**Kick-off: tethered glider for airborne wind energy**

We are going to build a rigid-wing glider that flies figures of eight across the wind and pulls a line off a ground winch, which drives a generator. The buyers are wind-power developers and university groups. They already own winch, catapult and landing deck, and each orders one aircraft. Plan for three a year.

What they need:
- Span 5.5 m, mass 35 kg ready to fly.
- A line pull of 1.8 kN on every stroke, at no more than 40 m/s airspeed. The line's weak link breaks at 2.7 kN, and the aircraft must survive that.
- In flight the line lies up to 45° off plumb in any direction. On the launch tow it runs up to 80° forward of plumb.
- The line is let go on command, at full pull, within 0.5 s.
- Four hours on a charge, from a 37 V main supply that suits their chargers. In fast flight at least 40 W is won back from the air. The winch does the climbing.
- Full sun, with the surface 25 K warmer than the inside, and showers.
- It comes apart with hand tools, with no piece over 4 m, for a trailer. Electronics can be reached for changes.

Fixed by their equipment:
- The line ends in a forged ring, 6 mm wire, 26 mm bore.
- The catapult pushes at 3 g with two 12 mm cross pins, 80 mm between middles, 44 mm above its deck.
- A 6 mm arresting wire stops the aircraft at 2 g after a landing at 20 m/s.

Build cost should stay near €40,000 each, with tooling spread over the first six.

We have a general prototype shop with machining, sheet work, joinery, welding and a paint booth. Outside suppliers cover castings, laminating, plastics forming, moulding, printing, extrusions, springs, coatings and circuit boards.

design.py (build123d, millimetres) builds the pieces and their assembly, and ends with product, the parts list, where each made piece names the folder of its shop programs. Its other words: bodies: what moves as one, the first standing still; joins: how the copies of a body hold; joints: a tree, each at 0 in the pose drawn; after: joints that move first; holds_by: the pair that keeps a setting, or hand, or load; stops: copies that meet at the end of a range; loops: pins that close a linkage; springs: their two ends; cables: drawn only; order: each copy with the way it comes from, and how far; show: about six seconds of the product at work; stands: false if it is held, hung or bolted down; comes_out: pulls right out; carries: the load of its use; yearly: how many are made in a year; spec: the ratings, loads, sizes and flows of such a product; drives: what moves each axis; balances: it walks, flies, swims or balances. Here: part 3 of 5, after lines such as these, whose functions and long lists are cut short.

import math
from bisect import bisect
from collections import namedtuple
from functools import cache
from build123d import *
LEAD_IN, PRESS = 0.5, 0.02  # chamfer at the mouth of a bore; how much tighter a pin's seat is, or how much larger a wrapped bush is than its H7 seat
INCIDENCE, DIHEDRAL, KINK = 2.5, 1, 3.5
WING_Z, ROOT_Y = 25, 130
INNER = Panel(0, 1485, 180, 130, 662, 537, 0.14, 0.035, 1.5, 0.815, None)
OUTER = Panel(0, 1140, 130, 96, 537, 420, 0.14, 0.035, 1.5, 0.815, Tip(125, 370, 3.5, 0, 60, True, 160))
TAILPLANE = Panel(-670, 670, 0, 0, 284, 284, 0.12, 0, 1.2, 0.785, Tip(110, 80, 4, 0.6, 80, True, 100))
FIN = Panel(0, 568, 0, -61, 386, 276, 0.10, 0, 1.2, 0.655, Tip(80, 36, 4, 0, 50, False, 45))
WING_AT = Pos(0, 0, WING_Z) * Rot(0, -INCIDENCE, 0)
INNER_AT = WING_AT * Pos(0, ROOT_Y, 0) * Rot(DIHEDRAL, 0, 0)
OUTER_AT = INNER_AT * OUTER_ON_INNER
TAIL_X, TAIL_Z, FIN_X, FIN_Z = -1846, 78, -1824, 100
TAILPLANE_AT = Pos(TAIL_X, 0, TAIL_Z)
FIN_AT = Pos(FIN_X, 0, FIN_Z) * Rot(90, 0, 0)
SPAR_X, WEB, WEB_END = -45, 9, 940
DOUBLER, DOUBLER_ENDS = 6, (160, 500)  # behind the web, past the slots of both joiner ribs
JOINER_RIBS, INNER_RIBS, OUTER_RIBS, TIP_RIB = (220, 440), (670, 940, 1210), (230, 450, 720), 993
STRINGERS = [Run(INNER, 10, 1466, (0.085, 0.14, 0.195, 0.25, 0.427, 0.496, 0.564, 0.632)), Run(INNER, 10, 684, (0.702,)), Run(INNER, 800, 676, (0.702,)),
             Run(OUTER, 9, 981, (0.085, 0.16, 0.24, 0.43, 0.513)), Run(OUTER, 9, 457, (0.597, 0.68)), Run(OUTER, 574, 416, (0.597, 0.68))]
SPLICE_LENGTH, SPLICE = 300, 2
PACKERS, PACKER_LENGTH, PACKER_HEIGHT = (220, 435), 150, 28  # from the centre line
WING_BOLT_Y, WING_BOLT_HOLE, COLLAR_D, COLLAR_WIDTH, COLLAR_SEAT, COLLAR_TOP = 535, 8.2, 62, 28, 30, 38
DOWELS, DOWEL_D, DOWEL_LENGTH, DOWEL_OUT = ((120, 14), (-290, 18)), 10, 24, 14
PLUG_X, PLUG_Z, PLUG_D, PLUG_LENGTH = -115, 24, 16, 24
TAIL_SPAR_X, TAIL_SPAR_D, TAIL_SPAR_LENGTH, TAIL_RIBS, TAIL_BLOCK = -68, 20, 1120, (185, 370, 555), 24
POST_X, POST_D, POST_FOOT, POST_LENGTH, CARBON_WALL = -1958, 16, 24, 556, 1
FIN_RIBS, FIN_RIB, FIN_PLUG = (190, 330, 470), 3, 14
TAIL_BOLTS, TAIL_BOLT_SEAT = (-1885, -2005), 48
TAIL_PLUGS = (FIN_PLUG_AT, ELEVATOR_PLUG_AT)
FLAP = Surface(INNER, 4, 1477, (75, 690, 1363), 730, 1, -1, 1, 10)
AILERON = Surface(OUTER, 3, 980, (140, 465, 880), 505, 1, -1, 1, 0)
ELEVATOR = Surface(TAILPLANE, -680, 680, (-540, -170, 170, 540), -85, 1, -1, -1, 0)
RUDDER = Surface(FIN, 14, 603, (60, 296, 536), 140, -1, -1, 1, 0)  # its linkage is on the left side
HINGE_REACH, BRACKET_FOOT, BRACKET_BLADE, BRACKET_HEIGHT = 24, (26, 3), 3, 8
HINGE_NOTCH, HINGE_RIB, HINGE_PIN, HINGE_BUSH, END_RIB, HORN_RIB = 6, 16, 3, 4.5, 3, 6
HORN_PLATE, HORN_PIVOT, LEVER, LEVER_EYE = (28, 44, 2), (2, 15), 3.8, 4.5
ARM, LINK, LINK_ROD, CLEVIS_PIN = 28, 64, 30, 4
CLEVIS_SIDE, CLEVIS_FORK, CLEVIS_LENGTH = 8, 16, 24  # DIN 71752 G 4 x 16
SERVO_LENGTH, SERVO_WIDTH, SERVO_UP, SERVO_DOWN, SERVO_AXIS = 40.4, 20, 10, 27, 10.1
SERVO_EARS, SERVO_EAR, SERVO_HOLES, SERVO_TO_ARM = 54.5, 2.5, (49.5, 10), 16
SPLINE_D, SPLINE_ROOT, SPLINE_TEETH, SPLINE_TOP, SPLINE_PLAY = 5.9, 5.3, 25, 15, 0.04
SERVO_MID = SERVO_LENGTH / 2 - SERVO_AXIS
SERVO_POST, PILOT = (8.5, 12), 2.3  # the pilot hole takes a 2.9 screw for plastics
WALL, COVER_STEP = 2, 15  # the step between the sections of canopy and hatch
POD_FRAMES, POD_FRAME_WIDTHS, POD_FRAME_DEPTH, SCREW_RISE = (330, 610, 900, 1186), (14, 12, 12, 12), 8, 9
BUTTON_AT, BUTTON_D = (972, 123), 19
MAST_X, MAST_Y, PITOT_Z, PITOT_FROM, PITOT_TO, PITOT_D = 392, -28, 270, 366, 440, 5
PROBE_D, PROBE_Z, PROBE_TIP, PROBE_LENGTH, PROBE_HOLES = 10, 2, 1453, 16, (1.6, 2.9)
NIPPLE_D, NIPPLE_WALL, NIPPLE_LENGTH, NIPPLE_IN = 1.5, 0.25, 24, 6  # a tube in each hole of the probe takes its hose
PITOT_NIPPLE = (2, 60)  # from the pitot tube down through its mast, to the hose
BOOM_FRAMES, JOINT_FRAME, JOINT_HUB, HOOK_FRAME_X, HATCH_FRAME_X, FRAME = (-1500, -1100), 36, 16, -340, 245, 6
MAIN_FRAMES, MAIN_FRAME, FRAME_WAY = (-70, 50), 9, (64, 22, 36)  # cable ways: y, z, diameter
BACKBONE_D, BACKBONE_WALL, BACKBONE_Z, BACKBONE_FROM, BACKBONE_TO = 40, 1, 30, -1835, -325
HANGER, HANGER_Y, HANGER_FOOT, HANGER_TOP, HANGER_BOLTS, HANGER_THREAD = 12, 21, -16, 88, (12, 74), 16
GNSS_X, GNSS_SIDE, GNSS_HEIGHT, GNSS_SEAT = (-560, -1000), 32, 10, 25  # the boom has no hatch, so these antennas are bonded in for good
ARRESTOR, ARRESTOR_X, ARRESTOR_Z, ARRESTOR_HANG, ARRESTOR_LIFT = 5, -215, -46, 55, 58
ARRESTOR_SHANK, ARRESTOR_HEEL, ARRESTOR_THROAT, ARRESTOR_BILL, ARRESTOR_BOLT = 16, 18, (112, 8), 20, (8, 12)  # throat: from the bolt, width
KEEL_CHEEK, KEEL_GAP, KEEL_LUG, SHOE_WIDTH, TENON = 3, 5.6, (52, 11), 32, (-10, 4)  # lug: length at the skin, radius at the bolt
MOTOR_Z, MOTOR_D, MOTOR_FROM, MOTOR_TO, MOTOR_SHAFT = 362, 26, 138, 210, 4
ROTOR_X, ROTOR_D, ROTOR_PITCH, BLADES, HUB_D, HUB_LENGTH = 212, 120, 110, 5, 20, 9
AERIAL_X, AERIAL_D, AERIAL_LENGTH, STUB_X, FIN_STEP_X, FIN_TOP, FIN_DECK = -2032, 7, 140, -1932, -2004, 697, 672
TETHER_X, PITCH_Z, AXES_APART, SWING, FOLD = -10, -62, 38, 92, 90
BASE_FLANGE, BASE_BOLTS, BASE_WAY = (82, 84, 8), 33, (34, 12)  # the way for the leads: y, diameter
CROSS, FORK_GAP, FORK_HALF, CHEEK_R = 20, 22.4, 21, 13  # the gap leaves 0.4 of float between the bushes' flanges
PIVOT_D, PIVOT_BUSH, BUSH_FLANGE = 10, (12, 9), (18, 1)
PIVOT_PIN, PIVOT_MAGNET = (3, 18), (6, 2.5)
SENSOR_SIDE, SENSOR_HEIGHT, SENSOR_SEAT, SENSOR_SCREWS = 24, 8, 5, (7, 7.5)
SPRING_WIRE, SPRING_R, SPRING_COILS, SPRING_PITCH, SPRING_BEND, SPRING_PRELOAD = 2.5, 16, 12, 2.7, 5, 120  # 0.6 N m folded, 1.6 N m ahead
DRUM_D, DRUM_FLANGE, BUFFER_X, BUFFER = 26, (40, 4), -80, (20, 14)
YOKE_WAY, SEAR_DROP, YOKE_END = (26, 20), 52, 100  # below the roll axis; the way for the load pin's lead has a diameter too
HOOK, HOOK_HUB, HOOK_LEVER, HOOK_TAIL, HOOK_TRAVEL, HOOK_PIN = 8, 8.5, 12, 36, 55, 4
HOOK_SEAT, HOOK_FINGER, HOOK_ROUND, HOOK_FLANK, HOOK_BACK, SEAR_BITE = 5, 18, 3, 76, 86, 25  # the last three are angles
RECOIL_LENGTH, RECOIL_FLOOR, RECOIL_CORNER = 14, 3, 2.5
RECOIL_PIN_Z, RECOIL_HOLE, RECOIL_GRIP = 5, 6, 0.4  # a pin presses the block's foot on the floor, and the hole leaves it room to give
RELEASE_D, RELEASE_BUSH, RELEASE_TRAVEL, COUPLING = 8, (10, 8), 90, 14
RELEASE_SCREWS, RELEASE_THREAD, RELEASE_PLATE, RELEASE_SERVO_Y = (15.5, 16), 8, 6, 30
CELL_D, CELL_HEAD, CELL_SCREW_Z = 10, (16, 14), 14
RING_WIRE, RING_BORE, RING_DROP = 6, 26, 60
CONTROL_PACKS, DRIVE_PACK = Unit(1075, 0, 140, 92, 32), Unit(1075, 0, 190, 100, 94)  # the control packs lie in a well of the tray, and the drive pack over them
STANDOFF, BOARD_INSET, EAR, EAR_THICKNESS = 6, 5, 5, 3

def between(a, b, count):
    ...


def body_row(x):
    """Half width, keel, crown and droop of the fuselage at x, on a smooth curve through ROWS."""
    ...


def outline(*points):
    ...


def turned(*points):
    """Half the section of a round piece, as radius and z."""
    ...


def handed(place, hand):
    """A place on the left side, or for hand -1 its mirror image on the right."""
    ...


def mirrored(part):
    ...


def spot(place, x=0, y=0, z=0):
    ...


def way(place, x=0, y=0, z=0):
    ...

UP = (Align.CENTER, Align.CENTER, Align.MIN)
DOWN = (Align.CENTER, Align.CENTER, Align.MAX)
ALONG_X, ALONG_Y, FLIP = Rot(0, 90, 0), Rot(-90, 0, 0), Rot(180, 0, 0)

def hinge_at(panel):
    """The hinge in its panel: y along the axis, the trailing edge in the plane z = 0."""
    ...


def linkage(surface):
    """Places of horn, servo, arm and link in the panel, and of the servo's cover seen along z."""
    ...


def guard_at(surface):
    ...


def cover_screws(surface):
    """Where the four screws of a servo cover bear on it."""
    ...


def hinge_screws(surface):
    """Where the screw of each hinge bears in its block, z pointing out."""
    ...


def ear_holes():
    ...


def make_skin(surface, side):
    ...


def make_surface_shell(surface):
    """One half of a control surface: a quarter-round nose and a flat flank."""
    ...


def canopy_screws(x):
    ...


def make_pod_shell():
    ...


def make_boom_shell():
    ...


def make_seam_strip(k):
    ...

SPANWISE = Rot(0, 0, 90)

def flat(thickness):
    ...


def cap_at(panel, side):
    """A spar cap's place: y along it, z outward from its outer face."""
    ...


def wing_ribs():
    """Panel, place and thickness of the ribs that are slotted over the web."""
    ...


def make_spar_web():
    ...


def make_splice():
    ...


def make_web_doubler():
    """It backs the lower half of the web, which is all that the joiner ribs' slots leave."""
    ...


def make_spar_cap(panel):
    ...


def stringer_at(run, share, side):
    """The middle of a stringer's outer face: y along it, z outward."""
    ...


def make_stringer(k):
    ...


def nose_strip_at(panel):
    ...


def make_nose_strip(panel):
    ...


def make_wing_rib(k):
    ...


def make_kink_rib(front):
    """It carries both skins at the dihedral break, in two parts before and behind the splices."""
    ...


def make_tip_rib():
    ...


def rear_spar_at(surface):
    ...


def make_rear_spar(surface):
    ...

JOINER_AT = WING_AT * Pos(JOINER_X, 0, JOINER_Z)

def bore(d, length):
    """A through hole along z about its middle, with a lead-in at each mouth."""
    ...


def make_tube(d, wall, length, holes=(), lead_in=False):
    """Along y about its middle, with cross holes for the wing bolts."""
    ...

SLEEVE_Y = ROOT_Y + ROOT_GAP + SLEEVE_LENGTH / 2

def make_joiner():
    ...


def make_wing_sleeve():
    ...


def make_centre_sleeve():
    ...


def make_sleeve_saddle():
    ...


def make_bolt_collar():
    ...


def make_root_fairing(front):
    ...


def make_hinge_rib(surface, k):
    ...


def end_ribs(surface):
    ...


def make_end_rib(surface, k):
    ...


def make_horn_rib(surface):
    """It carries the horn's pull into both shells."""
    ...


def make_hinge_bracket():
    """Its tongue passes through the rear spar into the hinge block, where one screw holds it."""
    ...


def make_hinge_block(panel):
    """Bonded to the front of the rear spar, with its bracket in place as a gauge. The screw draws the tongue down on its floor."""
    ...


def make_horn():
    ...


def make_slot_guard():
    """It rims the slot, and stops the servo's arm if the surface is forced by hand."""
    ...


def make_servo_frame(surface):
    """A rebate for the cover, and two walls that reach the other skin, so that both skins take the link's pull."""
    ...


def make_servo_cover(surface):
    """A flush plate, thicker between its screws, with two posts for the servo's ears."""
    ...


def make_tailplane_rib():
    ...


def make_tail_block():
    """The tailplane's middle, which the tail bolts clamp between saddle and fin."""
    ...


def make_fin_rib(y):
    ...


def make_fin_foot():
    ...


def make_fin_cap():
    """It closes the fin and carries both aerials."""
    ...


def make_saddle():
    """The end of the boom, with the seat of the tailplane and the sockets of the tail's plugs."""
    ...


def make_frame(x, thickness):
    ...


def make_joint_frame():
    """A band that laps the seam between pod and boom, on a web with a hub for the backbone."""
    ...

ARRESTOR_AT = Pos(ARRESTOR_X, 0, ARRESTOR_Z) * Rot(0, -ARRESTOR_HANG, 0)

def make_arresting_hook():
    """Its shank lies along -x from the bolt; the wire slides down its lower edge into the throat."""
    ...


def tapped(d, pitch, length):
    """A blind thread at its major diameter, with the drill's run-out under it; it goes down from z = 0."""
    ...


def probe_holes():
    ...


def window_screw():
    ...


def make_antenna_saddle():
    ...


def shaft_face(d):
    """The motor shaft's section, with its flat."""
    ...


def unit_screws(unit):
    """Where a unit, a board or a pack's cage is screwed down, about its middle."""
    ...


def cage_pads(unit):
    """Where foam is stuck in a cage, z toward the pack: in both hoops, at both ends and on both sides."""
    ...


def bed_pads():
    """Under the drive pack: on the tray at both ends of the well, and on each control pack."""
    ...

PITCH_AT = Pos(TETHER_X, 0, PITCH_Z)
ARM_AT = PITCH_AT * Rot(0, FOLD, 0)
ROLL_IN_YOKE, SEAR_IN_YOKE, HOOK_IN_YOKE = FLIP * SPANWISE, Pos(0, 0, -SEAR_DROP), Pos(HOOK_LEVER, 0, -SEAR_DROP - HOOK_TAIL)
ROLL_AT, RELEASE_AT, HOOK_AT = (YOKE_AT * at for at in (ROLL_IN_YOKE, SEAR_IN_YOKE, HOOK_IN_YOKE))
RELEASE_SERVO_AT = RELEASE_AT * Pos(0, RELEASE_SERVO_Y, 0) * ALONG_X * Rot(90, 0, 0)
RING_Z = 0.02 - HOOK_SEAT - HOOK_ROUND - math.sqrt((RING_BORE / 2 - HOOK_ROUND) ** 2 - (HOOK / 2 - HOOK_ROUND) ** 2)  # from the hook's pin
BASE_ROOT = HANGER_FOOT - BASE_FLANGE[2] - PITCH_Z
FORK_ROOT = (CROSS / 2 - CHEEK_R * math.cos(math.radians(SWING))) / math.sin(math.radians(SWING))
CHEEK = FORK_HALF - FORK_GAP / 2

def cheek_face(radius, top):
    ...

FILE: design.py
def sensor_screws(turn=0):
    """On a fork's outer face, z pointing out."""
    return [Rot(0, 0, turn) * Pos(i * SENSOR_SCREWS[0], FORK_HALF, SENSOR_SCREWS[1]) * ALONG_Y for i in (-1, 1)]


def bush_seats():
    """On the inner faces of a fork, z pointing into its gap."""
    return [Rot(0, 0, turn) * Pos(0, FORK_GAP / 2, 0) * Rot(90, 0, 0) for turn in (0, 180)]


def fork(top, screws):
    with BuildPart() as cheeks:
        with BuildSketch(flat(2 * FORK_HALF)):
            add(cheek_face(CHEEK_R, top))
            Circle(PIVOT_BUSH[0] / 2, mode=Mode.SUBTRACT)
        extrude(amount=2 * FORK_HALF)
        with Locations((0, 0, FORK_ROOT)):
            Box(3 * CHEEK_R, FORK_GAP, 100, align=DOWN, mode=Mode.SUBTRACT)
        with Locations(*bush_seats()):
            Cone(PIVOT_BUSH[0] / 2, PIVOT_BUSH[0] / 2 + BUSH_FLANGE[1], BUSH_FLANGE[1], align=DOWN, mode=Mode.SUBTRACT)
        with Locations(*screws):
            Cylinder(1.5, CHEEK, align=DOWN, mode=Mode.SUBTRACT)
    return cheeks.part


def base_bolts():
    return [(i * BASE_BOLTS, j * HANGER_Y) for i in (-1, 1) for j in (-1, 1)]


def make_tether_base():
    with BuildPart() as base:
        add(fork(BASE_ROOT, [*sensor_screws(), *sensor_screws(180)]))
        with BuildSketch(Plane.XY.offset(BASE_ROOT)):
            Rectangle(*BASE_FLANGE[:2])
            with Locations(*base_bolts()):
                Circle(3.25, mode=Mode.SUBTRACT)
            with Locations((0, BASE_WAY[0])):
                Circle(BASE_WAY[1] / 2, mode=Mode.SUBTRACT)
        extrude(amount=BASE_FLANGE[2])
    return base.part


SPRING_LEG_R, SPRING_LAG = math.hypot(SPRING_R, SPRING_BEND), math.degrees(math.atan2(SPRING_BEND, SPRING_R))
SHAFTS_IN_CROSS = (ALONG_Y, Pos(0, 0, -AXES_APART) * ROLL_IN_YOKE * ALONG_Y)  # z along each shaft, x along its pin
SPRING_HOLE = Pos(0, 0, -SPRING_LEG_R) * ALONG_Y


def make_tether_cross():
    with BuildPart() as cross:
        with Locations((0, 0, -AXES_APART / 2)):
            Box(CROSS, CROSS, AXES_APART)
        with Locations(*SHAFTS_IN_CROSS):
            Cylinder(CROSS / 2, CROSS)
        for at in SHAFTS_IN_CROSS:
            add(at * bore(PIVOT_D, CROSS), mode=Mode.SUBTRACT)
            with Locations(at * ALONG_X):
                Cylinder((PIVOT_PIN[0] - PRESS) / 2, CROSS + 2, mode=Mode.SUBTRACT)
        with Locations(SPRING_HOLE):
            Cylinder(SPRING_WIRE / 2 + 0.1, CROSS, mode=Mode.SUBTRACT)
    return cross.part


SHAFT_R = PIVOT_D / 2 - 0.01


def make_pivot_shaft():
    """A pin ties it to the cross. The magnet is bonded with its poles along that pin, which sets the sensor to mid range with the arm plumb."""
    with BuildPart() as shaft:
        Cylinder(SHAFT_R, 2 * FORK_HALF)
        chamfer(shaft.edges().filter_by(GeomType.CIRCLE), LEAD_IN)
        with Locations((0, 0, FORK_HALF)):
            Cylinder(PIVOT_MAGNET[0] / 2 + 0.05, PIVOT_MAGNET[1], align=DOWN, mode=Mode.SUBTRACT)
        Cylinder((PIVOT_PIN[0] - PRESS) / 2, 2 * PIVOT_D, rotation=(0, 90, 0), mode=Mode.SUBTRACT)
    return shaft.part


def make_ring(bore, outside, length):
    with BuildPart() as ring:
        with BuildSketch():
            Circle(outside / 2)
            Circle(bore / 2, mode=Mode.SUBTRACT)
        extrude(amount=length)
    return ring.part


# The spring and its drum stand on the base's right cheek, with their z pointing out and the folded arm along their -x
DRUM_AT = PITCH_AT * Pos(0, -FORK_HALF, 0) * Rot(90, 0, 0)
COIL_FROM = SPRING_WIRE / 2 + 0.5
COIL_TO = COIL_FROM + SPRING_COILS * SPRING_PITCH
DRUM_LENGTH = math.ceil(COIL_TO + SPRING_BEND)


def spring_legs():
    """For the leg in the cross and the leg in the drum: the coil's end, the way that the wire runs on from there, and the leg's tip."""
    turn = Rot(0, 0, -SPRING_LAG)
    return [(spot(turn, -SPRING_R, 0, z), way(turn, y=-sense), spot(turn, -SPRING_R, -sense * SPRING_BEND, tip))
            for z, sense, tip in ((COIL_FROM, 1, CROSS / 4 - FORK_HALF), (COIL_TO, -1, DRUM_LENGTH + DRUM_FLANGE[1] + 1))]


def make_fold_spring():
    """Left-handed, so that the arm winds it tighter as it swings forward."""
    with BuildPart() as spring:
        with Locations((0, 0, COIL_FROM - SPRING_WIRE / 2)):
            add(make_ring(2 * SPRING_R - SPRING_WIRE, 2 * SPRING_R + SPRING_WIRE, COIL_TO - COIL_FROM + SPRING_WIRE))
        for end, onward, tip in spring_legs():
            knee = Vector(tip.X, tip.Y, end.Z + math.copysign(SPRING_BEND, tip.Z - end.Z))
            with BuildLine() as leg:
                TangentArc(end, knee, tangent=onward)
                Line(knee, tip)
            with BuildSketch(Plane(end, z_dir=onward)):
                Circle(SPRING_WIRE / 2 - 0.01)
            sweep(path=leg.line)
    return spring.part


def make_spring_drum():
    """The spring's arbor; its flange holds the fixed leg."""
    screws, tip = [(i * SENSOR_SCREWS[0], SENSOR_SCREWS[1]) for i in (-1, 1)], spring_legs()[1][2]
    with BuildPart() as drum:
        Cylinder(DRUM_D / 2, DRUM_LENGTH, align=UP)
        for x, y in screws:
            with Locations((x + math.copysign(3, x), y + 3, SENSOR_SEAT)):
                Box(12, 12, DRUM_LENGTH, align=UP, mode=Mode.SUBTRACT)
        with BuildSketch(Plane.XY.offset(DRUM_LENGTH)):
            Circle(DRUM_FLANGE[0] / 2)
            with Locations(*screws):
                Circle(3, mode=Mode.SUBTRACT)
            with Locations((tip.X, tip.Y)):
                Circle(SPRING_WIRE / 2 + 0.15, mode=Mode.SUBTRACT)
        extrude(amount=DRUM_FLANGE[1])
        with Locations(*screws):
            Cylinder(1.7, SENSOR_SEAT, align=UP, mode=Mode.SUBTRACT)
        Cylinder(PIVOT_BUSH[0] / 2, 2, mode=Mode.SUBTRACT)
    return drum.part


def on_hook(radius, angle):
    """About the hook's pin, from the finger toward the tail."""
    return Vector(-radius * math.cos(math.radians(angle)), radius * math.sin(math.radians(angle)))


SEAR_ANGLE, SEAR_REACH = math.degrees(math.atan2(HOOK_TAIL, HOOK_LEVER)), math.hypot(HOOK_TAIL, HOOK_LEVER)
TAIL_BACK = (on_hook(HOOK_HUB, HOOK_BACK + 80), on_hook(SEAR_REACH - 0.5, HOOK_BACK))


def hook_face():
    """A bell crank: the finger lies through the ring, and the tail's bevel on the round of the sear."""
    bite = on_hook(SEAR_REACH, SEAR_ANGLE) + on_hook(RELEASE_D / 2 + 0.1, SEAR_ANGLE + 90 + SEAR_BITE)
    finger = [(0, -HOOK_SEAT), (-HOOK_FINGER, -HOOK_SEAT), (-HOOK_FINGER, -2 * HOOK_SEAT), (-HOOK_HUB, -HOOK_SEAT - HOOK_HUB)]
    with BuildSketch() as hook:
        add(outline(*finger, on_hook(HOOK_HUB, -120), *TAIL_BACK, bite + on_hook(1.2, SEAR_ANGLE + SEAR_BITE), bite - on_hook(2.8, SEAR_ANGLE + SEAR_BITE), on_hook(SEAR_REACH - 8, HOOK_FLANK), (0, 0)))
        Circle(HOOK_HUB)
    return hook.sketch


ROUND_PILOT, ROUND_END = 1, 0.5 - HOOK_LEVER  # of the cutter that rounds the finger: its pilot's radius, and where it stops


def finger_round():
    """What rounds one edge of the finger, so that the ring bears on no corner; z points out of the hook's face."""
    with BuildSketch() as half:
        Rectangle(ROUND_PILOT + HOOK_ROUND, HOOK_ROUND, align=(Align.MIN, Align.MAX))
        with Locations((ROUND_PILOT + HOOK_ROUND, -HOOK_ROUND)):
            Circle(HOOK_ROUND, mode=Mode.SUBTRACT)
    with BuildPart() as cutter:
        revolve(Plane.XZ * half.sketch, Axis.Z)
        extrude([Plane.YZ * half.sketch.face(), Plane.YZ.rotated((0, 0, 180)) * half.sketch.face()], HOOK_FINGER, dir=(-1, 0, 0))
    return cutter.part


def make_release_hook():
    with BuildPart() as hook:
        with BuildSketch(flat(HOOK)):
            add(hook_face())
        extrude(amount=HOOK)
        add(ALONG_Y * bore(CELL_D, HOOK), mode=Mode.SUBTRACT)
        with Locations(*[Pos(ROUND_END, hand * HOOK / 2, ROUND_PILOT - HOOK_SEAT) * Rot(-90 * hand, 0, 0) for hand in (1, -1)]):
            add(finger_round(), mode=Mode.SUBTRACT)
    return hook.part


RECOIL_IN_YOKE = Pos(RECOIL_LENGTH / 2 - FORK_HALF, 0, RECOIL_FLOOR - YOKE_END)  # the middle of the buffer's foot


def make_release_buffer():
    """The open hook's flank lies on its slanted top."""
    pivot, slope = (RECOIL_IN_YOKE.inverse() * HOOK_IN_YOKE).position, math.tan(math.radians(HOOK_FLANK - HOOK_TRAVEL))
    ends = (-RECOIL_LENGTH / 2, RECOIL_LENGTH / 2)
    with BuildPart() as buffer:
        with BuildSketch(flat(HOOK)):
            add(outline(*[(x, 0) for x in ends], *[(x, pivot.Z + (pivot.X - x) * slope) for x in ends[::-1]]))
            with Locations((0, RECOIL_PIN_Z + (RECOIL_HOLE - HOOK_PIN) / 2 + RECOIL_GRIP)):
                Circle(RECOIL_HOLE / 2, mode=Mode.SUBTRACT)
        extrude(amount=HOOK)
    return buffer.part


def hook_stops():
    """In the yoke: the pin behind the shut hook's tail, and the one that keeps the open hook's buffer in its seat."""
    root, tip = TAIL_BACK
    along = (tip - root).normalized()
    shut = root + along * 26 + Vector(along.Y, -along.X) * (HOOK_PIN / 2)
    return [HOOK_IN_YOKE * Pos(shut.X, 0, shut.Y) * ALONG_Y, RECOIL_IN_YOKE * Pos(0, 0, RECOIL_PIN_Z) * ALONG_Y]


def yoke_bores():
    """Place and diameter of the reamed holes across the yoke."""
    return [(SEAR_IN_YOKE * ALONG_Y, RELEASE_BUSH[0]), (HOOK_IN_YOKE * ALONG_Y, CELL_D), *[(at, HOOK_PIN - PRESS) for at in hook_stops()]]


def release_screws():
    return [Pos(i * RELEASE_SCREWS[0], CHEEK_R, RELEASE_SCREWS[1]) * ALONG_Y for i in (-1, 1)]


CELL_SCREW_AT = Pos(0, -CHEEK_R, CELL_SCREW_Z) * Rot(90, 0, 0)


def release_slots():
    """Width and top of the hook's slot, and of the ring's across it."""
    return (HOOK + 0.4, 7 - SEAR_DROP), (RING_WIRE + 0.8, HOOK_IN_YOKE.position.Z + RING_Z + RING_BORE / 2 + RING_WIRE + 1)


def make_tether_yoke():
    """The arm: a fork on the roll axis above, and the release's body below."""
    with BuildPart() as yoke:
        add(ROLL_IN_YOKE * fork(YOKE_END, sensor_screws()))
        for plane, (width, top) in zip((Plane.YZ, Plane.XZ), release_slots()):
            with BuildSketch(plane.offset(-30)):
                with Locations((0, top - 50)):
                    SlotOverall(100, width, rotation=90)
            extrude(amount=60, mode=Mode.SUBTRACT)
        with BuildSketch(Plane.YZ.offset(-FORK_HALF)):  # the buffer's floor
            with Locations((0, -YOKE_END)):
                Rectangle(2 * CHEEK_R, RECOIL_FLOOR + RECOIL_CORNER, align=UP[1:])
            with Locations((0, RECOIL_FLOOR - YOKE_END)):
                RectangleRounded(release_slots()[0][0], 20, RECOIL_CORNER, align=UP[1:], mode=Mode.SUBTRACT)
        extrude(amount=RECOIL_LENGTH)
        for at, d in (*yoke_bores(), (Pos(0, 0, -YOKE_WAY[0]) * ALONG_Y, YOKE_WAY[1])):
            add(at * bore(d, 2 * CHEEK_R), mode=Mode.SUBTRACT)
        with Locations(*[SEAR_IN_YOKE * at for at in release_screws()]):
            add(tapped(3, 0.5, RELEASE_THREAD), mode=Mode.SUBTRACT)
        with Locations(HOOK_IN_YOKE * CELL_SCREW_AT):
            Cylinder(1.5, CHEEK_R, align=DOWN, mode=Mode.SUBTRACT)
    return yoke.part


RELEASE_SHAFT_AT = Rot(0, SEAR_ANGLE, 0) * ALONG_Y
RELEASE_TIP, RELEASE_END, RELEASE_R = -CHEEK_R, RELEASE_SERVO_Y - SERVO_UP - 0.5, RELEASE_D / 2 - 0.02
RELEASE_SHAFT = [(0, RELEASE_TIP), (RELEASE_R - LEAD_IN, RELEASE_TIP), (RELEASE_R, RELEASE_TIP + LEAD_IN), (RELEASE_R, 0.2 - RELEASE_TIP), (COUPLING / 2, 0.2 - RELEASE_TIP), (COUPLING / 2, RELEASE_END), (0, RELEASE_END)]
SOCKET_D, SOCKET_DEPTH, CHIP_ROOM, SEAR_WIDTH = SPLINE_ROOT + 0.1, SPLINE_TOP - SERVO_UP, 1.5, HOOK + 1.5
COUPLING_SCREW_AT = Pos(0, -COUPLING / 2, RELEASE_END - 2.8) * Rot(90, 0, 0)


def spline_points(grow=0):
    """The servo's 25-tooth spline, with a tooth toward -y."""
    angles = between(-math.pi / 2, 1.5 * math.pi, 2 * SPLINE_TEETH)[:-1]
    return [(d / 2 * math.cos(a), d / 2 * math.sin(a)) for a, d in zip(angles, [SPLINE_D + grow, SPLINE_ROOT + grow] * SPLINE_TEETH)]


def make_release_shaft():
    """Along z, with its middle cut to half as the sear. Its head is broached for the servo's spline, and a set screw takes up the play."""
    with BuildPart() as shaft:
        revolve(turned(*RELEASE_SHAFT), Axis.Z)
        Box(2 * RELEASE_D, RELEASE_D, SEAR_WIDTH, align=(Align.CENTER, Align.MIN, Align.CENTER), mode=Mode.SUBTRACT)
        with Locations((0, 0, RELEASE_END)):
            Cylinder(SOCKET_D / 2, SOCKET_DEPTH + CHIP_ROOM, align=DOWN, mode=Mode.SUBTRACT)
        extrude(Pos(0, 0, RELEASE_END) * outline(*spline_points(SPLINE_PLAY)), -SOCKET_DEPTH, mode=Mode.SUBTRACT)
        with Locations(COUPLING_SCREW_AT):
            Cylinder(1.5, COUPLING, align=DOWN, mode=Mode.SUBTRACT)
    return shaft.part


def make_release_bracket():
    """It lies flat on the yoke, and is open toward the coupling's set screw."""
    servo, half, side = RELEASE_AT.inverse() * RELEASE_SERVO_AT, FORK_HALF - 1, SERVO_WIDTH / 2
    top, bottom = (-SERVO_MID + i * (SERVO_HOLES[0] + SERVO_POST[0]) / 2 for i in (1, -1))
    near, far, rail = top - SERVO_POST[0], bottom + SERVO_POST[0], -COUPLING / 2 - 2
    with BuildPart() as bracket:
        with BuildSketch(Plane.XZ.offset(-CHEEK_R)):
            add(outline((-half, top + 1), (half, top + 1), (half, near), (rail, near), (rail, far), (side, far), (side, bottom), (-half, bottom)))
        extrude(amount=-RELEASE_PLATE)
        with Locations(servo * Pos(0, 0, SERVO_EAR)):
            with Locations(*[(SERVO_MID + i * SERVO_HOLES[0] / 2, 0, 0) for i in (-1, 1)]):
                Box(SERVO_POST[0], SERVO_WIDTH, RELEASE_SERVO_Y - SERVO_EAR - CHEEK_R, align=UP)
            with Locations(*ear_holes()):
                Cylinder(PILOT / 2, 9, align=UP, mode=Mode.SUBTRACT)
        with Locations(*release_screws()):
            Cylinder(1.7, 20, mode=Mode.SUBTRACT)
    return bracket.part


# ======== Bought parts
SOCKET_HEADS = {3: (5.5, 2.5), 5: (8.5, 4), 6: (10, 5), 8: (13, 6)}  # ISO 4762: head, key


def socket(key, top, depth):
    return Solid.extrude(Face(Wire.make_polygon([(key / math.sqrt(3) * math.cos(a), key / math.sqrt(3) * math.sin(a), top) for a in between(0, 5 * math.pi / 3, 5)])), (0, 0, -depth))


def make_screw(d, length):
    head, key = SOCKET_HEADS[d]
    with BuildPart() as screw:
        Cylinder(head / 2, d, align=UP)
        Cylinder(d / 2, length, align=DOWN)
        add(socket(key, d, 0.55 * d), mode=Mode.SUBTRACT)
    return screw.part


def make_shoulder_screw(grip):
    """ISO 7379 8, M6: its shoulder takes the shear and is what the thread draws tight, so nothing round it is squeezed."""
    with BuildPart() as bolt:
        revolve(turned((0, -grip - 11), (3, -grip - 11), (3, -grip), (3.99, -grip), (3.99, 0), (6.5, 0), (6.5, 5.5), (0, 5.5)), Axis.Z)
        add(socket(4, 5.5, 3.3), mode=Mode.SUBTRACT)
    return bolt.part


def make_cable_bush():
    d, length = BASE_WAY[1], BASE_FLANGE[2]
    with BuildPart() as bush:
        revolve(turned((4.8, -1.5), (d / 2 + 1.5, -1.5), (d / 2 + 1.5, 0), (d / 2 + 0.25, 0), (d / 2 + 0.25, length), (4.8, length)), Axis.Z)
    return bush.part


def make_button_screw(length):
    with BuildPart() as screw:
        revolve(turned((0, -length), (1.5, -length), (1.5, 0), (2.85, 0), (2.85, 0.3), (2.3, 1.1), (1.3, 1.65), (0, 1.65)), Axis.Z)
        add(socket(2, 1.65, 1.1), mode=Mode.SUBTRACT)
    return screw.part


def make_tapping_screw(length):
    with BuildPart() as screw:
        revolve(turned((0, -length), (0.3, -length), (1.45, 2.3 - length), (1.45, 0), (2.75, 0), (2.75, 1.4), (1.8, 2.4), (0, 2.4)), Axis.Z)
        with Locations((0, 0, 2.4), Pos(0, 0, 2.4) * Rot(0, 0, 90)):
            Box(3, 0.7, 1.2, align=DOWN, mode=Mode.SUBTRACT)
    return screw.part


def make_nut(d, flats, height):
    with BuildPart() as nut:
        add(socket(flats, height, height))
        Cylinder(d / 2, height, align=UP, mode=Mode.SUBTRACT)
    return nut.part


def make_insert(d, length):
    with BuildPart() as insert:
        Cylinder((d + 1) / 2, length, align=DOWN)
        Cylinder(d / 2, length, align=DOWN, mode=Mode.SUBTRACT)
    return insert.part


def make_pin(d, length, align=UP):
    with BuildPart() as pin:
        Cylinder(d / 2, length, align=align)
        chamfer(pin.edges().filter_by(GeomType.CIRCLE), 0.1 * d)
    return pin.part


def make_magnet():
    with BuildPart() as magnet:
        Cylinder(PIVOT_MAGNET[0] / 2, PIVOT_MAGNET[1], align=UP)
    return magnet.part


def make_servo_case():
    with BuildPart() as case:
        with BuildSketch(Plane.XY.offset(-SERVO_DOWN)):
            with Locations((SERVO_MID, 0)):
                RectangleRounded(SERVO_LENGTH, SERVO_WIDTH, 1.5)
        extrude(amount=SERVO_DOWN + SERVO_UP)
        with BuildSketch():
            with Locations((SERVO_MID, 0)):
                RectangleRounded(SERVO_EARS, SERVO_WIDTH - 2, 1.5)
            with Locations(*ear_holes()):
                Circle(1.6, mode=Mode.SUBTRACT)
        extrude(amount=SERVO_EAR)
        Cylinder(SPLINE_D / 2 + 0.05, SERVO_UP, align=UP, mode=Mode.SUBTRACT)
    return case.part


def make_servo_output():
    with BuildPart() as output:
        with Locations((0, 0, SERVO_UP)):
            Cylinder(SPLINE_D / 2, SERVO_UP - 0.1, align=DOWN)
        extrude(Pos(0, 0, SERVO_UP) * outline(*spline_points()), SPLINE_TOP - SERVO_UP)
        with Locations((0, 0, SPLINE_TOP)):
            Cylinder(1.5, 7, align=DOWN, mode=Mode.SUBTRACT)
    return output.part

def make_servo_arm():
    with BuildPart() as arm:
        with BuildSketch(Plane.XY.offset(SERVO_TO_ARM - LEVER / 2)):
            add(outline((0, -5.5), (ARM, -LEVER_EYE + 0.3), (ARM, LEVER_EYE - 0.3), (0, 5.5)))
            Circle(5.6)
            with Locations((ARM, 0)):
                Circle(LEVER_EYE)
                Circle(CLEVIS_PIN / 2 + 0.03, mode=Mode.SUBTRACT)
        extrude(amount=LEVER)
        with Locations((0, 0, SERVO_TO_ARM)):
            Cylinder(5.6, SERVO_TO_ARM - SERVO_UP - 1, align=DOWN)
        extrude(outline(*spline_points(SPLINE_PLAY)), SPLINE_TOP, mode=Mode.SUBTRACT)
        Cylinder(1.6, 2 * SERVO_TO_ARM, align=UP, mode=Mode.SUBTRACT)
    return arm.part


def make_clevis():
    """Its pin lies along y through the origin, its thread along x."""
    with BuildPart() as clevis:
        with Locations((-5, 0, 0)):
            Box(CLEVIS_FORK + 6.5, CLEVIS_SIDE, CLEVIS_SIDE, align=(Align.MIN, Align.CENTER, Align.CENTER))
        chamfer(clevis.edges().filter_by(Axis.Y).group_by(Axis.X)[0], 2)
        with Locations(Pos(CLEVIS_LENGTH, 0, 0) * ALONG_X):
            Cylinder(CLEVIS_SIDE / 2 - 0.2, CLEVIS_LENGTH - CLEVIS_FORK, align=DOWN)
            Cylinder(CLEVIS_PIN / 2, CLEVIS_LENGTH - CLEVIS_FORK, align=DOWN, mode=Mode.SUBTRACT)
        Box(2 * CLEVIS_FORK, CLEVIS_SIDE / 2, 2 * CLEVIS_SIDE, mode=Mode.SUBTRACT)
        Cylinder(CLEVIS_PIN / 2 + 0.02, 2 * CLEVIS_SIDE, rotation=(90, 0, 0), mode=Mode.SUBTRACT)
    return clevis.part


def make_clevis_bolt():
    """A pin on a leaf whose clip snaps over the clevis's neck."""
    side, neck, leaf = CLEVIS_SIDE / 2, CLEVIS_SIDE / 2 - 0.2, 0.4
    with BuildPart() as bolt:
        with BuildSketch(Plane.YZ.offset(CLEVIS_FORK + 2.5)):
            Circle(neck + leaf)
            Circle(neck, mode=Mode.SUBTRACT)
            with Locations((-0.5 * neck, 0)):
                Rectangle(side, 3 * side, align=(Align.MAX, Align.CENTER), mode=Mode.SUBTRACT)
        extrude(amount=4.5)
        with Locations((-3, side, 0)):
            Box(CLEVIS_LENGTH + 2, leaf, 5, align=(Align.MIN, Align.MIN, Align.CENTER))
        with Locations((0, side, 0)):
            Cylinder(CLEVIS_PIN / 2, CLEVIS_SIDE + 0.5, rotation=(90, 0, 0), align=UP)
    return bolt.part


def make_wing_plug():
    with BuildPart() as plug:
        revolve(turned((0, -10), (5.4, -10), (5.9, -9.5), (5.9, 0), (PLUG_D / 2, 0), (PLUG_D / 2, PLUG_LENGTH), (0, PLUG_LENGTH)), Axis.Z)
    return plug.part


def make_wing_socket():
    with BuildPart() as body:
        revolve(turned((0, -PLUG_LENGTH), (PLUG_D / 2, -PLUG_LENGTH), (PLUG_D / 2, -1), (6.5, -1), (6, -1.5), (6, -10.5), (0, -10.5)), Axis.Z)
    return body.part


def make_motor_case():
    with BuildPart() as case:
        with Locations((0, 0, MOTOR_FROM)):
            Cylinder(MOTOR_D / 2, MOTOR_TO - MOTOR_FROM, align=UP)
        chamfer(case.edges().filter_by(GeomType.CIRCLE), 1.5)
        with Locations((0, 0, MOTOR_TO)):
            Cylinder(MOTOR_SHAFT / 2 + 0.03, 60, align=DOWN, mode=Mode.SUBTRACT)
    return case.part


SHAFT_TIP = ROTOR_X + HUB_LENGTH + 8


def make_motor_shaft():
    with BuildPart() as shaft:
        revolve(turned((0, MOTOR_TO - 59.9), (MOTOR_SHAFT / 2, MOTOR_TO - 59.9), (MOTOR_SHAFT / 2, MOTOR_TO + 0.1), (5, MOTOR_TO + 0.1), (5, ROTOR_X), (0, ROTOR_X)), Axis.Z)
        with BuildSketch(Plane.XY.offset(ROTOR_X)):
            add(shaft_face(MOTOR_SHAFT))
        extrude(amount=SHAFT_TIP - ROTOR_X)
    return shaft.part


def make_rod_aerial():
    with BuildPart() as aerial:
        revolve(turned((0, -7), (3, -7), (3, 0), (AERIAL_D / 2 + 1.5, 0), (AERIAL_D / 2 + 1.5, 22), (AERIAL_D / 2 + 0.5, 30), (AERIAL_D / 2 - 0.5, AERIAL_LENGTH - 1), (2, AERIAL_LENGTH), (0, AERIAL_LENGTH)), Axis.Z)
    return aerial.part


def make_stub_aerial():
    """A stub on its ground plate."""
    with BuildPart() as aerial:
        with BuildSketch():
            with Locations(((FIN_STEP_X - STUB_X + 14) / 2, 0)):
                RectangleRounded(STUB_X - FIN_STEP_X + 12, 22, 5)
        extrude(amount=7)
        Cylinder(6, 26, align=UP)
        fillet(aerial.edges().group_by(Axis.Z)[-1], 3)
    return aerial.part


def make_pitot_tube():
    """Its nipple is pressed into the side hole, and the mast's adhesive seals both."""
    with BuildPart() as tube:
        revolve(turned((0, 0), (PITOT_D / 2, 0), (PITOT_D / 2, PITOT_TO - PITOT_FROM - 3), (1.4, PITOT_TO - PITOT_FROM), (1, PITOT_TO - PITOT_FROM), (1, MAST_X - PITOT_FROM - 2), (0, MAST_X - PITOT_FROM - 2)), Axis.Z)
        with Locations(Pos(0, 0, MAST_X - PITOT_FROM) * ALONG_X):
            Cylinder((PITOT_NIPPLE[0] - PRESS) / 2, PITOT_D, align=UP, mode=Mode.SUBTRACT)
    return tube.part


def make_block(length, width, height, radius):
    with BuildPart() as block:
        with BuildSketch():
            RectangleRounded(length, width, radius)
        extrude(amount=height)
    return block.part


def make_unit(unit):
    """A boxed unit with two ears, and its socket on top."""
    with BuildPart() as box:
        add(make_block(unit.length, unit.width, unit.height, 2))
        with BuildSketch():
            SlotOverall(unit.length + 4 * EAR, 2 * EAR)
            with Locations(*unit_screws(unit)):
                Circle(1.7, mode=Mode.SUBTRACT)
        extrude(amount=EAR_THICKNESS)
        with Locations((0, 0, unit.height)):
            Box(8, unit.width - 8, 4, align=UP)
    return box.part


def make_standoff():
    with BuildPart() as standoff:
        add(socket(5.5, STANDOFF, STANDOFF))
        Cylinder(1.5, 6, align=DOWN)
        with Locations((0, 0, STANDOFF)):
            Cylinder(1.5, 4.5, align=DOWN, mode=Mode.SUBTRACT)
    return standoff.part


def make_arming_button():
    with BuildPart() as button:
        revolve(turned((0, -30), (BUTTON_D / 2, -30), (BUTTON_D / 2, 0), (BUTTON_D / 2 + 2, 0), (BUTTON_D / 2 + 1, 2), (7.5, 2), (7.5, 1.4), (7, 1.4), (7, 2.4), (0, 2.4)), Axis.Z)
    return button.part


def make_pivot_bush():
    """Its flange stands on z = 0."""
    (outside, length), (flange, wall), inside = PIVOT_BUSH, BUSH_FLANGE, PIVOT_D / 2 + 0.015
    with BuildPart() as bush:
        revolve(turned((inside, wall - length), ((outside + PRESS) / 2, wall - length), ((outside + PRESS) / 2, 0), (flange / 2, 0), (flange / 2, wall), (inside, wall)), Axis.Z)
    return bush.part


def make_buffer():
    with BuildPart() as buffer:
        Cone(BUFFER[0] / 2 - 3, BUFFER[0] / 2, BUFFER[1], align=DOWN)
        fillet(buffer.edges().group_by(Axis.Z)[0], 3)
    return buffer.part


def make_angle_sensor():
    """A cap over the shaft's end that reads its magnet."""
    with BuildPart() as sensor:
        add(make_block(SENSOR_SIDE, SENSOR_SIDE, SENSOR_HEIGHT, 4))
        with Locations(*[(i * SENSOR_SCREWS[0], -SENSOR_SCREWS[1], SENSOR_HEIGHT) for i in (-1, 1)]):
            CounterBoreHole(1.7, 3, SENSOR_HEIGHT - SENSOR_SEAT)
        Cylinder(PIVOT_BUSH[0] / 2, 1, align=UP, mode=Mode.SUBTRACT)
    return sensor.part


def make_load_cell():
    """A load pin, on which the hook turns. Its head holds the amplifier, and a screw through the head's ear clocks it."""
    with BuildPart() as cell:
        Cylinder(CELL_D / 2 - 0.02, 2 * CHEEK_R, align=DOWN)
        Cylinder(CELL_HEAD[0] / 2, CELL_HEAD[1], align=UP)
        chamfer([cell.edges().filter_by(GeomType.CIRCLE).sort_by(Axis.Z)[k] for k in (0, -1)], LEAD_IN)
        with BuildSketch():
            SlotCenterPoint((0, CELL_SCREW_Z / 2), (0, CELL_SCREW_Z), 8)
            with Locations((0, CELL_SCREW_Z)):
                Circle(1.7, mode=Mode.SUBTRACT)
        extrude(amount=EAR_THICKNESS)
    return cell.part


def make_tether_ring():
    with BuildPart() as ring:
        Torus((RING_BORE + RING_WIRE) / 2, RING_WIRE / 2)
    return ring.part


# ======== Places
RIGS = [(FLAP, INNER_AT, 1), (FLAP, INNER_AT, -1), (AILERON, OUTER_AT, 1), (AILERON, OUTER_AT, -1), (ELEVATOR, TAILPLANE_AT, 1), (RUDDER, FIN_AT, 1)]
PIVOTS = (PITCH_AT, ROLL_AT)
PLUG_AT = WING_AT * Pos(PLUG_X, ROOT_Y, PLUG_Z) * ALONG_Y
BOLT_AT = JOINER_AT * Pos(0, WING_BOLT_Y, 0)
FLAP_AT, AILERON_AT, ELEVATOR_AT, RUDDER_AT = INNER_AT * hinge_at(INNER), OUTER_AT * hinge_at(OUTER), TAILPLANE_AT * hinge_at(TAILPLANE), FIN_AT * hinge_at(FIN)
CHEEKS_HALF = KEEL_GAP / 2 + KEEL_CHEEK
HOOK_BOLT_AT = Pos(ARRESTOR_X, ARRESTOR_BOLT[1] - CHEEKS_HALF, ARRESTOR_Z) * ALONG_Y
BUFFER_AT = Pos(BUFFER_X, 0, body_row(BUFFER_X)[1] + 0.3)
PROBE_AT = Pos(PROBE_TIP - PROBE_LENGTH, 0, PROBE_Z) * ALONG_X
BUTTON_NUT_DEPTH = WALL + 0.55
HEIGHT = round(-(ARRESTOR_AT * make_arresting_hook()).bounding_box().min.Z, 2)  # of the nose tip over the arresting hook


def rigged(place=Location(), hand=1):
    """A place in the aircraft as it stands rigged; hand -1 gives its mirror image on the right."""
    return Pos(0, 0, HEIGHT) * handed(place, hand)


def each(places):
    return [rigged(place) for place in places]


def pair(*places):
    return [rigged(place, hand) for hand in (1, -1) for place in places]


def per_surface(places, rigs=RIGS):
    return [rigged(at * place, hand) for surface, at, hand in rigs for place in places(surface)]


def span(frame, y):
    return frame * Pos(0, y, 0)


def rib_at(k):
    panel, y, _ = wing_ribs()[k]
    return span(INNER_AT if panel is INNER else OUTER_AT, y)


def hinges(surface):
    return [span(hinge_at(surface.panel), y) for y in surface.hinges]


def clevises(surface):
    return [linkage(surface).link, linkage(surface).link * Pos(LINK, 0, 0) * Rot(0, 180, 0)]


def nipples():
    return [PROBE_AT * Pos(x, y, NIPPLE_IN - NIPPLE_LENGTH) for x, y in probe_holes()]


def across(x):
    return Pos(x, 0, 0) * SPANWISE


def hanger_screws(taps, lift):
    return [Pos(0, hand * HANGER_Y, 0) * tap * Pos(0, 0, lift) for hand in (1, -1) for tap in taps]


def stringers(k):
    """Left lower, left upper, right lower, right upper."""
    run = STRINGERS[k]
    return pair(*[(INNER_AT if run.panel is INNER else OUTER_AT) * stringer_at(run, share, side) for side in (-1, 1) for share in run.shares])


def shafts():
    return [ARM_AT * at for at in SHAFTS_IN_CROSS]


def pack_pads():
    return [*cage_pads(CONTROL_PACKS), *cage_pads(DRIVE_PACK), *bed_pads()]


def lid_screws():
    """Those of the canopy, and last that of its lid."""
    return [*[at for x in POD_FRAMES for at in canopy_screws(x)], window_screw()]


if __name__ == "__main__":
    assembly = Compound(children=[
        # Wings
        rigged(INNER_AT) * make_skin(FLAP, 1),  # Left inner upper skin-1
        rigged(INNER_AT) * make_skin(FLAP, -1),  # Left inner lower skin-1
        rigged(OUTER_AT) * make_skin(AILERON, 1),  # Left outer upper skin-1
        rigged(OUTER_AT) * make_skin(AILERON, -1),  # Left outer lower skin-1
        rigged(INNER_AT, -1) * mirrored(make_skin(FLAP, 1)),  # Right inner upper skin-1
        rigged(INNER_AT, -1) * mirrored(make_skin(FLAP, -1)),  # Right inner lower skin-1
        rigged(OUTER_AT, -1) * mirrored(make_skin(AILERON, 1)),  # Right outer upper skin-1
        rigged(OUTER_AT, -1) * mirrored(make_skin(AILERON, -1)),  # Right outer lower skin-1
        *[at * make_spar_web() for at in pair(INNER_AT * across(SPAR_X))],  # Spar web
        *[at * make_web_doubler() for at in pair(INNER_AT * across(SPAR_X - (WEB + DOUBLER) / 2))],  # Web doubler
        *[at * make_splice() for at in pair(*[INNER_AT * across(SPAR_X + i * (WEB + SPLICE) / 2) for i in (1, -1)])],  # Spar splice
        *[at * make_spar_cap(INNER) for at in pair(*[INNER_AT * cap_at(INNER, side) for side in (-1, 1)])],  # Inner spar cap
        *[at * make_spar_cap(OUTER) for at in pair(*[OUTER_AT * cap_at(OUTER, side) for side in (-1, 1)])],  # Outer spar cap
        *[at * make_stringer(0) for at in stringers(0)],  # Inner stringer A
        *[at * make_stringer(1) for at in stringers(1)],  # Inner stringer B
        *[at * make_stringer(2) for at in stringers(2)],  # Inner stringer C
        *[at * make_stringer(3) for at in stringers(3)],  # Outer stringer A
        *[at * make_stringer(4) for at in stringers(4)],  # Outer stringer B
        *[at * make_stringer(5) for at in stringers(5)],  # Outer stringer C
        *[at * make_nose_strip(INNER) for at in pair(INNER_AT * nose_strip_at(INNER))],  # Inner nose strip
        *[at * make_nose_strip(OUTER) for at in pair(OUTER_AT * nose_strip_at(OUTER))],  # Outer nose strip
        *[at * make_wing_rib(0) for at in pair(rib_at(0))],  # Root rib
        *[at * make_wing_rib(1) for at in pair(rib_at(1))],  # Wing rib A
        *[at * make_wing_rib(2) for at in pair(rib_at(2))],  # Wing rib B
        *[at * make_wing_rib(3) for at in pair(rib_at(3))],  # Wing rib C
        *[at * make_wing_rib(4) for at in pair(rib_at(4))],  # Wing rib D
        *[at * make_wing_rib(5) for at in pair(rib_at(5))],  # Wing rib E
        *[at * make_wing_rib(6) for at in pair(rib_at(6))],  # Wing rib F
        *[at * make_wing_rib(7) for at in pair(rib_at(7))],  # Wing rib G
        *[at * make_wing_rib(8) for at in pair(rib_at(8))],  # Wing rib H
        *[at * make_kink_rib(True) for at in pair(span(INNER_AT, INNER.end) * Rot(KINK / 2, 0, 0))],  # Front kink rib
        *[at * make_kink_rib(False) for at in pair(span(INNER_AT, INNER.end) * Rot(KINK / 2, 0, 0))],  # Rear kink rib
        *[at * make_tip_rib() for at in pair(span(OUTER_AT, TIP_RIB))],  # Tip rib
        *[at * make_rear_spar(FLAP) for at in pair(INNER_AT * rear_spar_at(FLAP))],  # Inner rear spar
        *[at * make_rear_spar(AILERON) for at in pair(OUTER_AT * rear_spar_at(AILERON))],  # Outer rear spar
        *[at * make_wing_sleeve() for at in each([span(JOINER_AT, SLEEVE_Y), span(JOINER_AT, -SLEEVE_Y) * FLIP])],  # Wing sleeve
        *[at * make_sleeve_saddle() for at in pair(*[span(JOINER_AT, y) for y in PACKERS])],  # Sleeve saddle
        *[at * make_bolt_collar() for at in pair(BOLT_AT)],  # Bolt collar
        *[at * make_insert(6, 8) for at in pair(BOLT_AT * Pos(0, 0, COLLAR_TOP))],  # Wing bolt insert
        *[at * make_shoulder_screw(2 * COLLAR_SEAT) for at in pair(BOLT_AT * Pos(0, 0, -COLLAR_SEAT) * FLIP)],  # Wing bolt
        *[at * make_pin(DOWEL_D, DOWEL_LENGTH) for at in pair(*[WING_AT * Pos(x, ROOT_Y - DOWEL_OUT, z) * ALONG_Y for x, z in DOWELS])],  # Wing dowel
        *[at * make_wing_plug() for at in pair(PLUG_AT)],  # Wing plug
        *[at * make_wing_socket() for at in pair(PLUG_AT)],  # Wing socket
        rigged(JOINER_AT) * make_joiner(),  # Wing joiner-1
        rigged(JOINER_AT) * make_centre_sleeve(),  # Centre sleeve-1
        rigged(INNER_AT) * make_root_fairing(True),  # Left front fairing-1
        rigged(INNER_AT) * make_root_fairing(False),  # Left rear fairing-1
        rigged(INNER_AT, -1) * mirrored(make_root_fairing(True)),  # Right front fairing-1
        rigged(INNER_AT, -1) * mirrored(make_root_fairing(False)),  # Right rear fairing-1
        # Control surfaces
        *[at * make_surface_shell(FLAP) for at in (rigged(FLAP_AT), rigged(FLAP_AT * FLIP, -1))],  # Flap shell A
        *[at * mirrored(make_surface_shell(FLAP)) for at in (rigged(FLAP_AT * FLIP), rigged(FLAP_AT, -1))],  # Flap shell B
        *[at * make_surface_shell(AILERON) for at in (rigged(AILERON_AT), rigged(AILERON_AT * FLIP, -1))],  # Aileron shell A
        *[at * mirrored(make_surface_shell(AILERON)) for at in (rigged(AILERON_AT * FLIP), rigged(AILERON_AT, -1))],  # Aileron shell B
        *[at * make_surface_shell(ELEVATOR) for at in each([ELEVATOR_AT * FLIP, ELEVATOR_AT])],  # Elevator shell
        rigged(RUDDER_AT) * make_surface_shell(RUDDER),  # Rudder shell A-1
        rigged(RUDDER_AT * FLIP) * mirrored(make_surface_shell(RUDDER)),  # Rudder shell B-1
        *[at * make_hinge_rib(FLAP, 0) for at in pair(span(FLAP_AT, FLAP.hinges[0]))],  # Flap hinge rib A
        *[at * make_hinge_rib(FLAP, 1) for at in pair(span(FLAP_AT, FLAP.hinges[1]))],  # Flap hinge rib B
        *[at * make_hinge_rib(FLAP, 2) for at in pair(span(FLAP_AT, FLAP.hinges[2]))],  # Flap hinge rib C
        *[at * make_hinge_rib(AILERON, 0) for at in pair(span(AILERON_AT, AILERON.hinges[0]))],  # Aileron hinge rib A
        *[at * make_hinge_rib(AILERON, 1) for at in pair(span(AILERON_AT, AILERON.hinges[1]))],  # Aileron hinge rib B
        *[at * make_hinge_rib(AILERON, 2) for at in pair(span(AILERON_AT, AILERON.hinges[2]))],  # Aileron hinge rib C
        rigged(span(ELEVATOR_AT, ELEVATOR.hinges[1])) * make_hinge_rib(ELEVATOR, 1),  # Elevator locating rib-1
        *[rigged(span(ELEVATOR_AT, ELEVATOR.hinges[k])) * make_hinge_rib(ELEVATOR, 0) for k in (0, 2, 3)],  # Elevator hinge rib
        rigged(span(RUDDER_AT, RUDDER.hinges[0])) * make_hinge_rib(RUDDER, 0),  # Rudder hinge rib A-1
        rigged(span(RUDDER_AT, RUDDER.hinges[1])) * make_hinge_rib(RUDDER, 1),  # Rudder hinge rib B-1
        rigged(span(RUDDER_AT, RUDDER.hinges[2])) * make_hinge_rib(RUDDER, 2),  # Rudder hinge rib C-1
        *[at * make_end_rib(FLAP, 0) for at in pair(span(FLAP_AT, end_ribs(FLAP)[0]))],  # Flap end rib A
        *[at * make_end_rib(FLAP, 1) for at in pair(span(FLAP_AT, end_ribs(FLAP)[1]))],  # Flap end rib B
        *[at * make_end_rib(AILERON, 0) for at in pair(span(AILERON_AT, end_ribs(AILERON)[0]))],  # Aileron end rib A
        *[at * make_end_rib(AILERON, 1) for at in pair(span(AILERON_AT, end_ribs(AILERON)[1]))],  # Aileron end rib B
        *[rigged(span(ELEVATOR_AT, y)) * make_end_rib(ELEVATOR, 0) for y in end_ribs(ELEVATOR)],  # Elevator end rib
        rigged(span(RUDDER_AT, end_ribs(RUDDER)[0])) * make_end_rib(RUDDER, 0),  # Rudder end rib A-1
        rigged(span(RUDDER_AT, end_ribs(RUDDER)[1])) * make_end_rib(RUDDER, 1),  # Rudder end rib B-1
        *[at * make_horn_rib(FLAP) for at in pair(span(FLAP_AT, FLAP.horn))],  # Flap horn rib
        *[at * make_horn_rib(AILERON) for at in pair(span(AILERON_AT, AILERON.horn))],  # Aileron horn rib
        rigged(span(ELEVATOR_AT, ELEVATOR.horn)) * make_horn_rib(ELEVATOR),  # Elevator horn rib-1
        rigged(span(RUDDER_AT, RUDDER.horn)) * make_horn_rib(RUDDER),  # Rudder horn rib-1
        *[at * make_hinge_block(INNER) for at in per_surface(hinges, RIGS[:4])],  # Wing hinge block
        *[at * make_hinge_block(FIN) for at in per_surface(hinges, RIGS[4:])],  # Tail hinge block
        *[at * make_hinge_bracket() for at in per_surface(hinges)],  # Hinge bracket
        *[at * make_screw(3, 10) for at in per_surface(hinge_screws)],  # Hinge screw
        *[at * ALONG_Y * Pos(0, 0, -BRACKET_BLADE / 2) * make_ring(HINGE_PIN + 0.04, HINGE_BUSH + PRESS, BRACKET_BLADE) for at in per_surface(hinges)],  # Hinge bush
        *[at * ALONG_Y * Pos(0, 0, -HINGE_RIB / 2) * make_pin(HINGE_PIN, HINGE_RIB) for at in per_surface(hinges)],  # Hinge pin
        *[at * make_horn() for at in per_surface(lambda s: [linkage(s).horn])],  # Horn
        *[at * make_slot_guard() for at in per_surface(lambda s: [guard_at(s)], RIGS[:4])],  # Slot guard
        rigged(INNER_AT) * make_servo_frame(FLAP),  # Left flap servo frame-1
        rigged(INNER_AT, -1) * mirrored(make_servo_frame(FLAP)),  # Right flap servo frame-1
        rigged(OUTER_AT) * make_servo_frame(AILERON),  # Left aileron servo frame-1
        rigged(OUTER_AT, -1) * mirrored(make_servo_frame(AILERON)),  # Right aileron servo frame-1
        rigged(TAILPLANE_AT) * make_servo_frame(ELEVATOR),  # Elevator servo frame-1
        rigged(FIN_AT) * make_servo_frame(RUDDER),  # Rudder servo frame-1
        rigged(INNER_AT) * make_servo_cover(FLAP),  # Left flap servo cover-1
        rigged(INNER_AT, -1) * mirrored(make_servo_cover(FLAP)),  # Right flap servo cover-1
        rigged(OUTER_AT) * make_servo_cover(AILERON),  # Left aileron servo cover-1
        rigged(OUTER_AT, -1) * mirrored(make_servo_cover(AILERON)),  # Right aileron servo cover-1
        rigged(TAILPLANE_AT) * make_servo_cover(ELEVATOR),  # Elevator servo cover-1
        rigged(FIN_AT) * make_servo_cover(RUDDER),  # Rudder servo cover-1
        *[at * make_tapping_screw(9.5) for at in per_surface(cover_screws)],  # Cover screw
        *[at * make_servo_case() for at in (*per_surface(lambda s: [linkage(s).servo]), rigged(RELEASE_SERVO_AT))],  # Servo case
        *[at * make_servo_output() for at in (*per_surface(lambda s: [linkage(s).arm]), rigged(RELEASE_AT * RELEASE_SHAFT_AT * Pos(0, 0, RELEASE_SERVO_Y) * Rot(0, 180, 0)))],  # Servo output
        *[at * make_tapping_screw(9.5) for at in (*per_surface(lambda s: [linkage(s).servo * Pos(x, y, SERVO_EAR) for x, y in ear_holes()]), *each(RELEASE_SERVO_AT * Pos(x, y) * FLIP for x, y in ear_holes()))],  # Servo screw
        *[at * make_servo_arm() for at in per_surface(lambda s: [linkage(s).arm])],  # Servo arm
        *[at * Pos(0, 0, SERVO_TO_ARM + LEVER / 2) * make_button_screw(8) for at in per_surface(lambda s: [linkage(s).arm])],  # Arm screw
        *[at * make_clevis() for at in per_surface(clevises)],  # Clevis
        *[at * make_clevis_bolt() for at in per_surface(clevises)],  # Clevis bolt
        *[at * Pos((LINK + LINK_ROD) / 2, 0, 0) * ALONG_X * make_pin(CLEVIS_PIN, LINK_ROD, DOWN) for at in per_surface(lambda s: [linkage(s).link])],  # Link rod
        *[at * Pos(CLEVIS_LENGTH, 0, 0) * ALONG_X * make_nut(CLEVIS_PIN, 7, 2) for at in per_surface(clevises)],  # Link nut
        # Tail
        rigged(TAILPLANE_AT) * make_skin(ELEVATOR, 1),  # Tailplane upper skin-1
        rigged(TAILPLANE_AT) * make_skin(ELEVATOR, -1),  # Tailplane lower skin-1
        rigged(TAILPLANE_AT * Pos(TAIL_SPAR_X, 0, 0)) * make_tube(TAIL_SPAR_D, CARBON_WALL, TAIL_SPAR_LENGTH),  # Tailplane spar-1
        *[at * make_tailplane_rib() for at in pair(*[span(TAILPLANE_AT, y) for y in TAIL_RIBS])],  # Tailplane rib
        rigged(TAILPLANE_AT) * make_tail_block(),  # Tail block-1
        rigged(TAILPLANE_AT * rear_spar_at(ELEVATOR)) * make_rear_spar(ELEVATOR),  # Tailplane rear spar-1
        rigged(FIN_AT) * make_skin(RUDDER, 1),  # Right fin skin-1
        rigged(FIN_AT) * make_skin(RUDDER, -1),  # Left fin skin-1
        rigged(Pos(POST_X, 0, POST_FOOT + POST_LENGTH / 2) * Rot(90, 0, 0)) * make_tube(POST_D, CARBON_WALL, POST_LENGTH),  # Fin post-1
        rigged(span(FIN_AT, FIN_RIBS[0])) * make_fin_rib(FIN_RIBS[0]),  # Fin rib A-1
        rigged(span(FIN_AT, FIN_RIBS[1])) * make_fin_rib(FIN_RIBS[1]),  # Fin rib B-1
        rigged(span(FIN_AT, FIN_RIBS[2])) * make_fin_rib(FIN_RIBS[2]),  # Fin rib C-1
        rigged(FIN_AT * rear_spar_at(RUDDER)) * make_rear_spar(RUDDER),  # Fin rear spar-1
        rigged() * make_fin_foot(),  # Fin foot-1
        rigged() * make_fin_cap(),  # Fin cap-1
        *[rigged(Pos(x, 0, FIN_Z + FIN_PLUG - 4)) * make_insert(5, 8) for x in TAIL_BOLTS],  # Tail insert
        *[rigged(Pos(x, 0, TAIL_BOLT_SEAT) * FLIP) * make_screw(5, 60) for x in TAIL_BOLTS],  # Tail bolt
        *[at * make_wing_plug() for at in each(TAIL_PLUGS)],  # Tail plug
        *[at * make_wing_socket() for at in each(TAIL_PLUGS)],  # Tail socket
        rigged(Pos(AERIAL_X, 0, FIN_TOP)) * make_insert(6, 8),  # Aerial insert-1
        rigged(Pos(AERIAL_X, 0, FIN_TOP)) * make_rod_aerial(),  # Rod aerial-1
        rigged(Pos(STUB_X, 0, FIN_DECK)) * make_stub_aerial(),  # Stub aerial-1
        # Fuselage
        rigged() * make_pod_shell(),  # Left pod shell-1
        rigged() * mirrored(make_pod_shell()),  # Right pod shell-1
        rigged() * make_boom_shell(),  # Left boom shell-1
        rigged() * mirrored(make_boom_shell()),  # Right boom shell-1
        rigged() * make_seam_strip(0),  # Boom keel strip-1
        rigged() * make_seam_strip(1),  # Boom crown strip-1
        rigged() * make_seam_strip(2),  # Rear keel strip-1
        rigged() * make_seam_strip(3),  # Rear crown strip-1
        rigged() * make_seam_strip(4),  # Front keel strip-1
        rigged() * make_saddle(),  # Tail saddle-1
        rigged(Pos(0, 0, BACKBONE_Z) * across((BACKBONE_FROM + BACKBONE_TO) / 2)) * make_tube(BACKBONE_D, BACKBONE_WALL, BACKBONE_TO - BACKBONE_FROM),  # Backbone-1
        rigged(across(BOOM_FRAMES[0])) * make_frame(BOOM_FRAMES[0], FRAME),  # Rear boom frame-1
        rigged(across(BOOM_FRAMES[1])) * make_frame(BOOM_FRAMES[1], FRAME),  # Front boom frame-1
        rigged() * make_joint_frame(),  # Joint frame-1
        rigged(across(HOOK_FRAME_X)) * make_frame(HOOK_FRAME_X, FRAME),  # Hook frame-1
        rigged(across(MAIN_FRAMES[0])) * make_frame(MAIN_FRAMES[0], MAIN_FRAME),  # Rear main frame-1
        rigged(across(MAIN_FRAMES[1])) * make_frame(MAIN_FRAMES[1], MAIN_FRAME),  # Front main frame-1
        rigged(across(HATCH_FRAME_X)) * make_frame(HATCH_FRAME_X, FRAME),  # Hatch frame-1
        *[rigged(Pos(0, 0, BACKBONE_Z) * across(x)) * make_antenna_saddle() for x in GNSS_X],  # Antenna saddle
        *[rigged(Pos(x, 0, BACKBONE_Z + GNSS_SEAT)) * make_block(GNSS_SIDE, GNSS_SIDE, GNSS_HEIGHT, 4) for x in GNSS_X],  # Satellite antenna
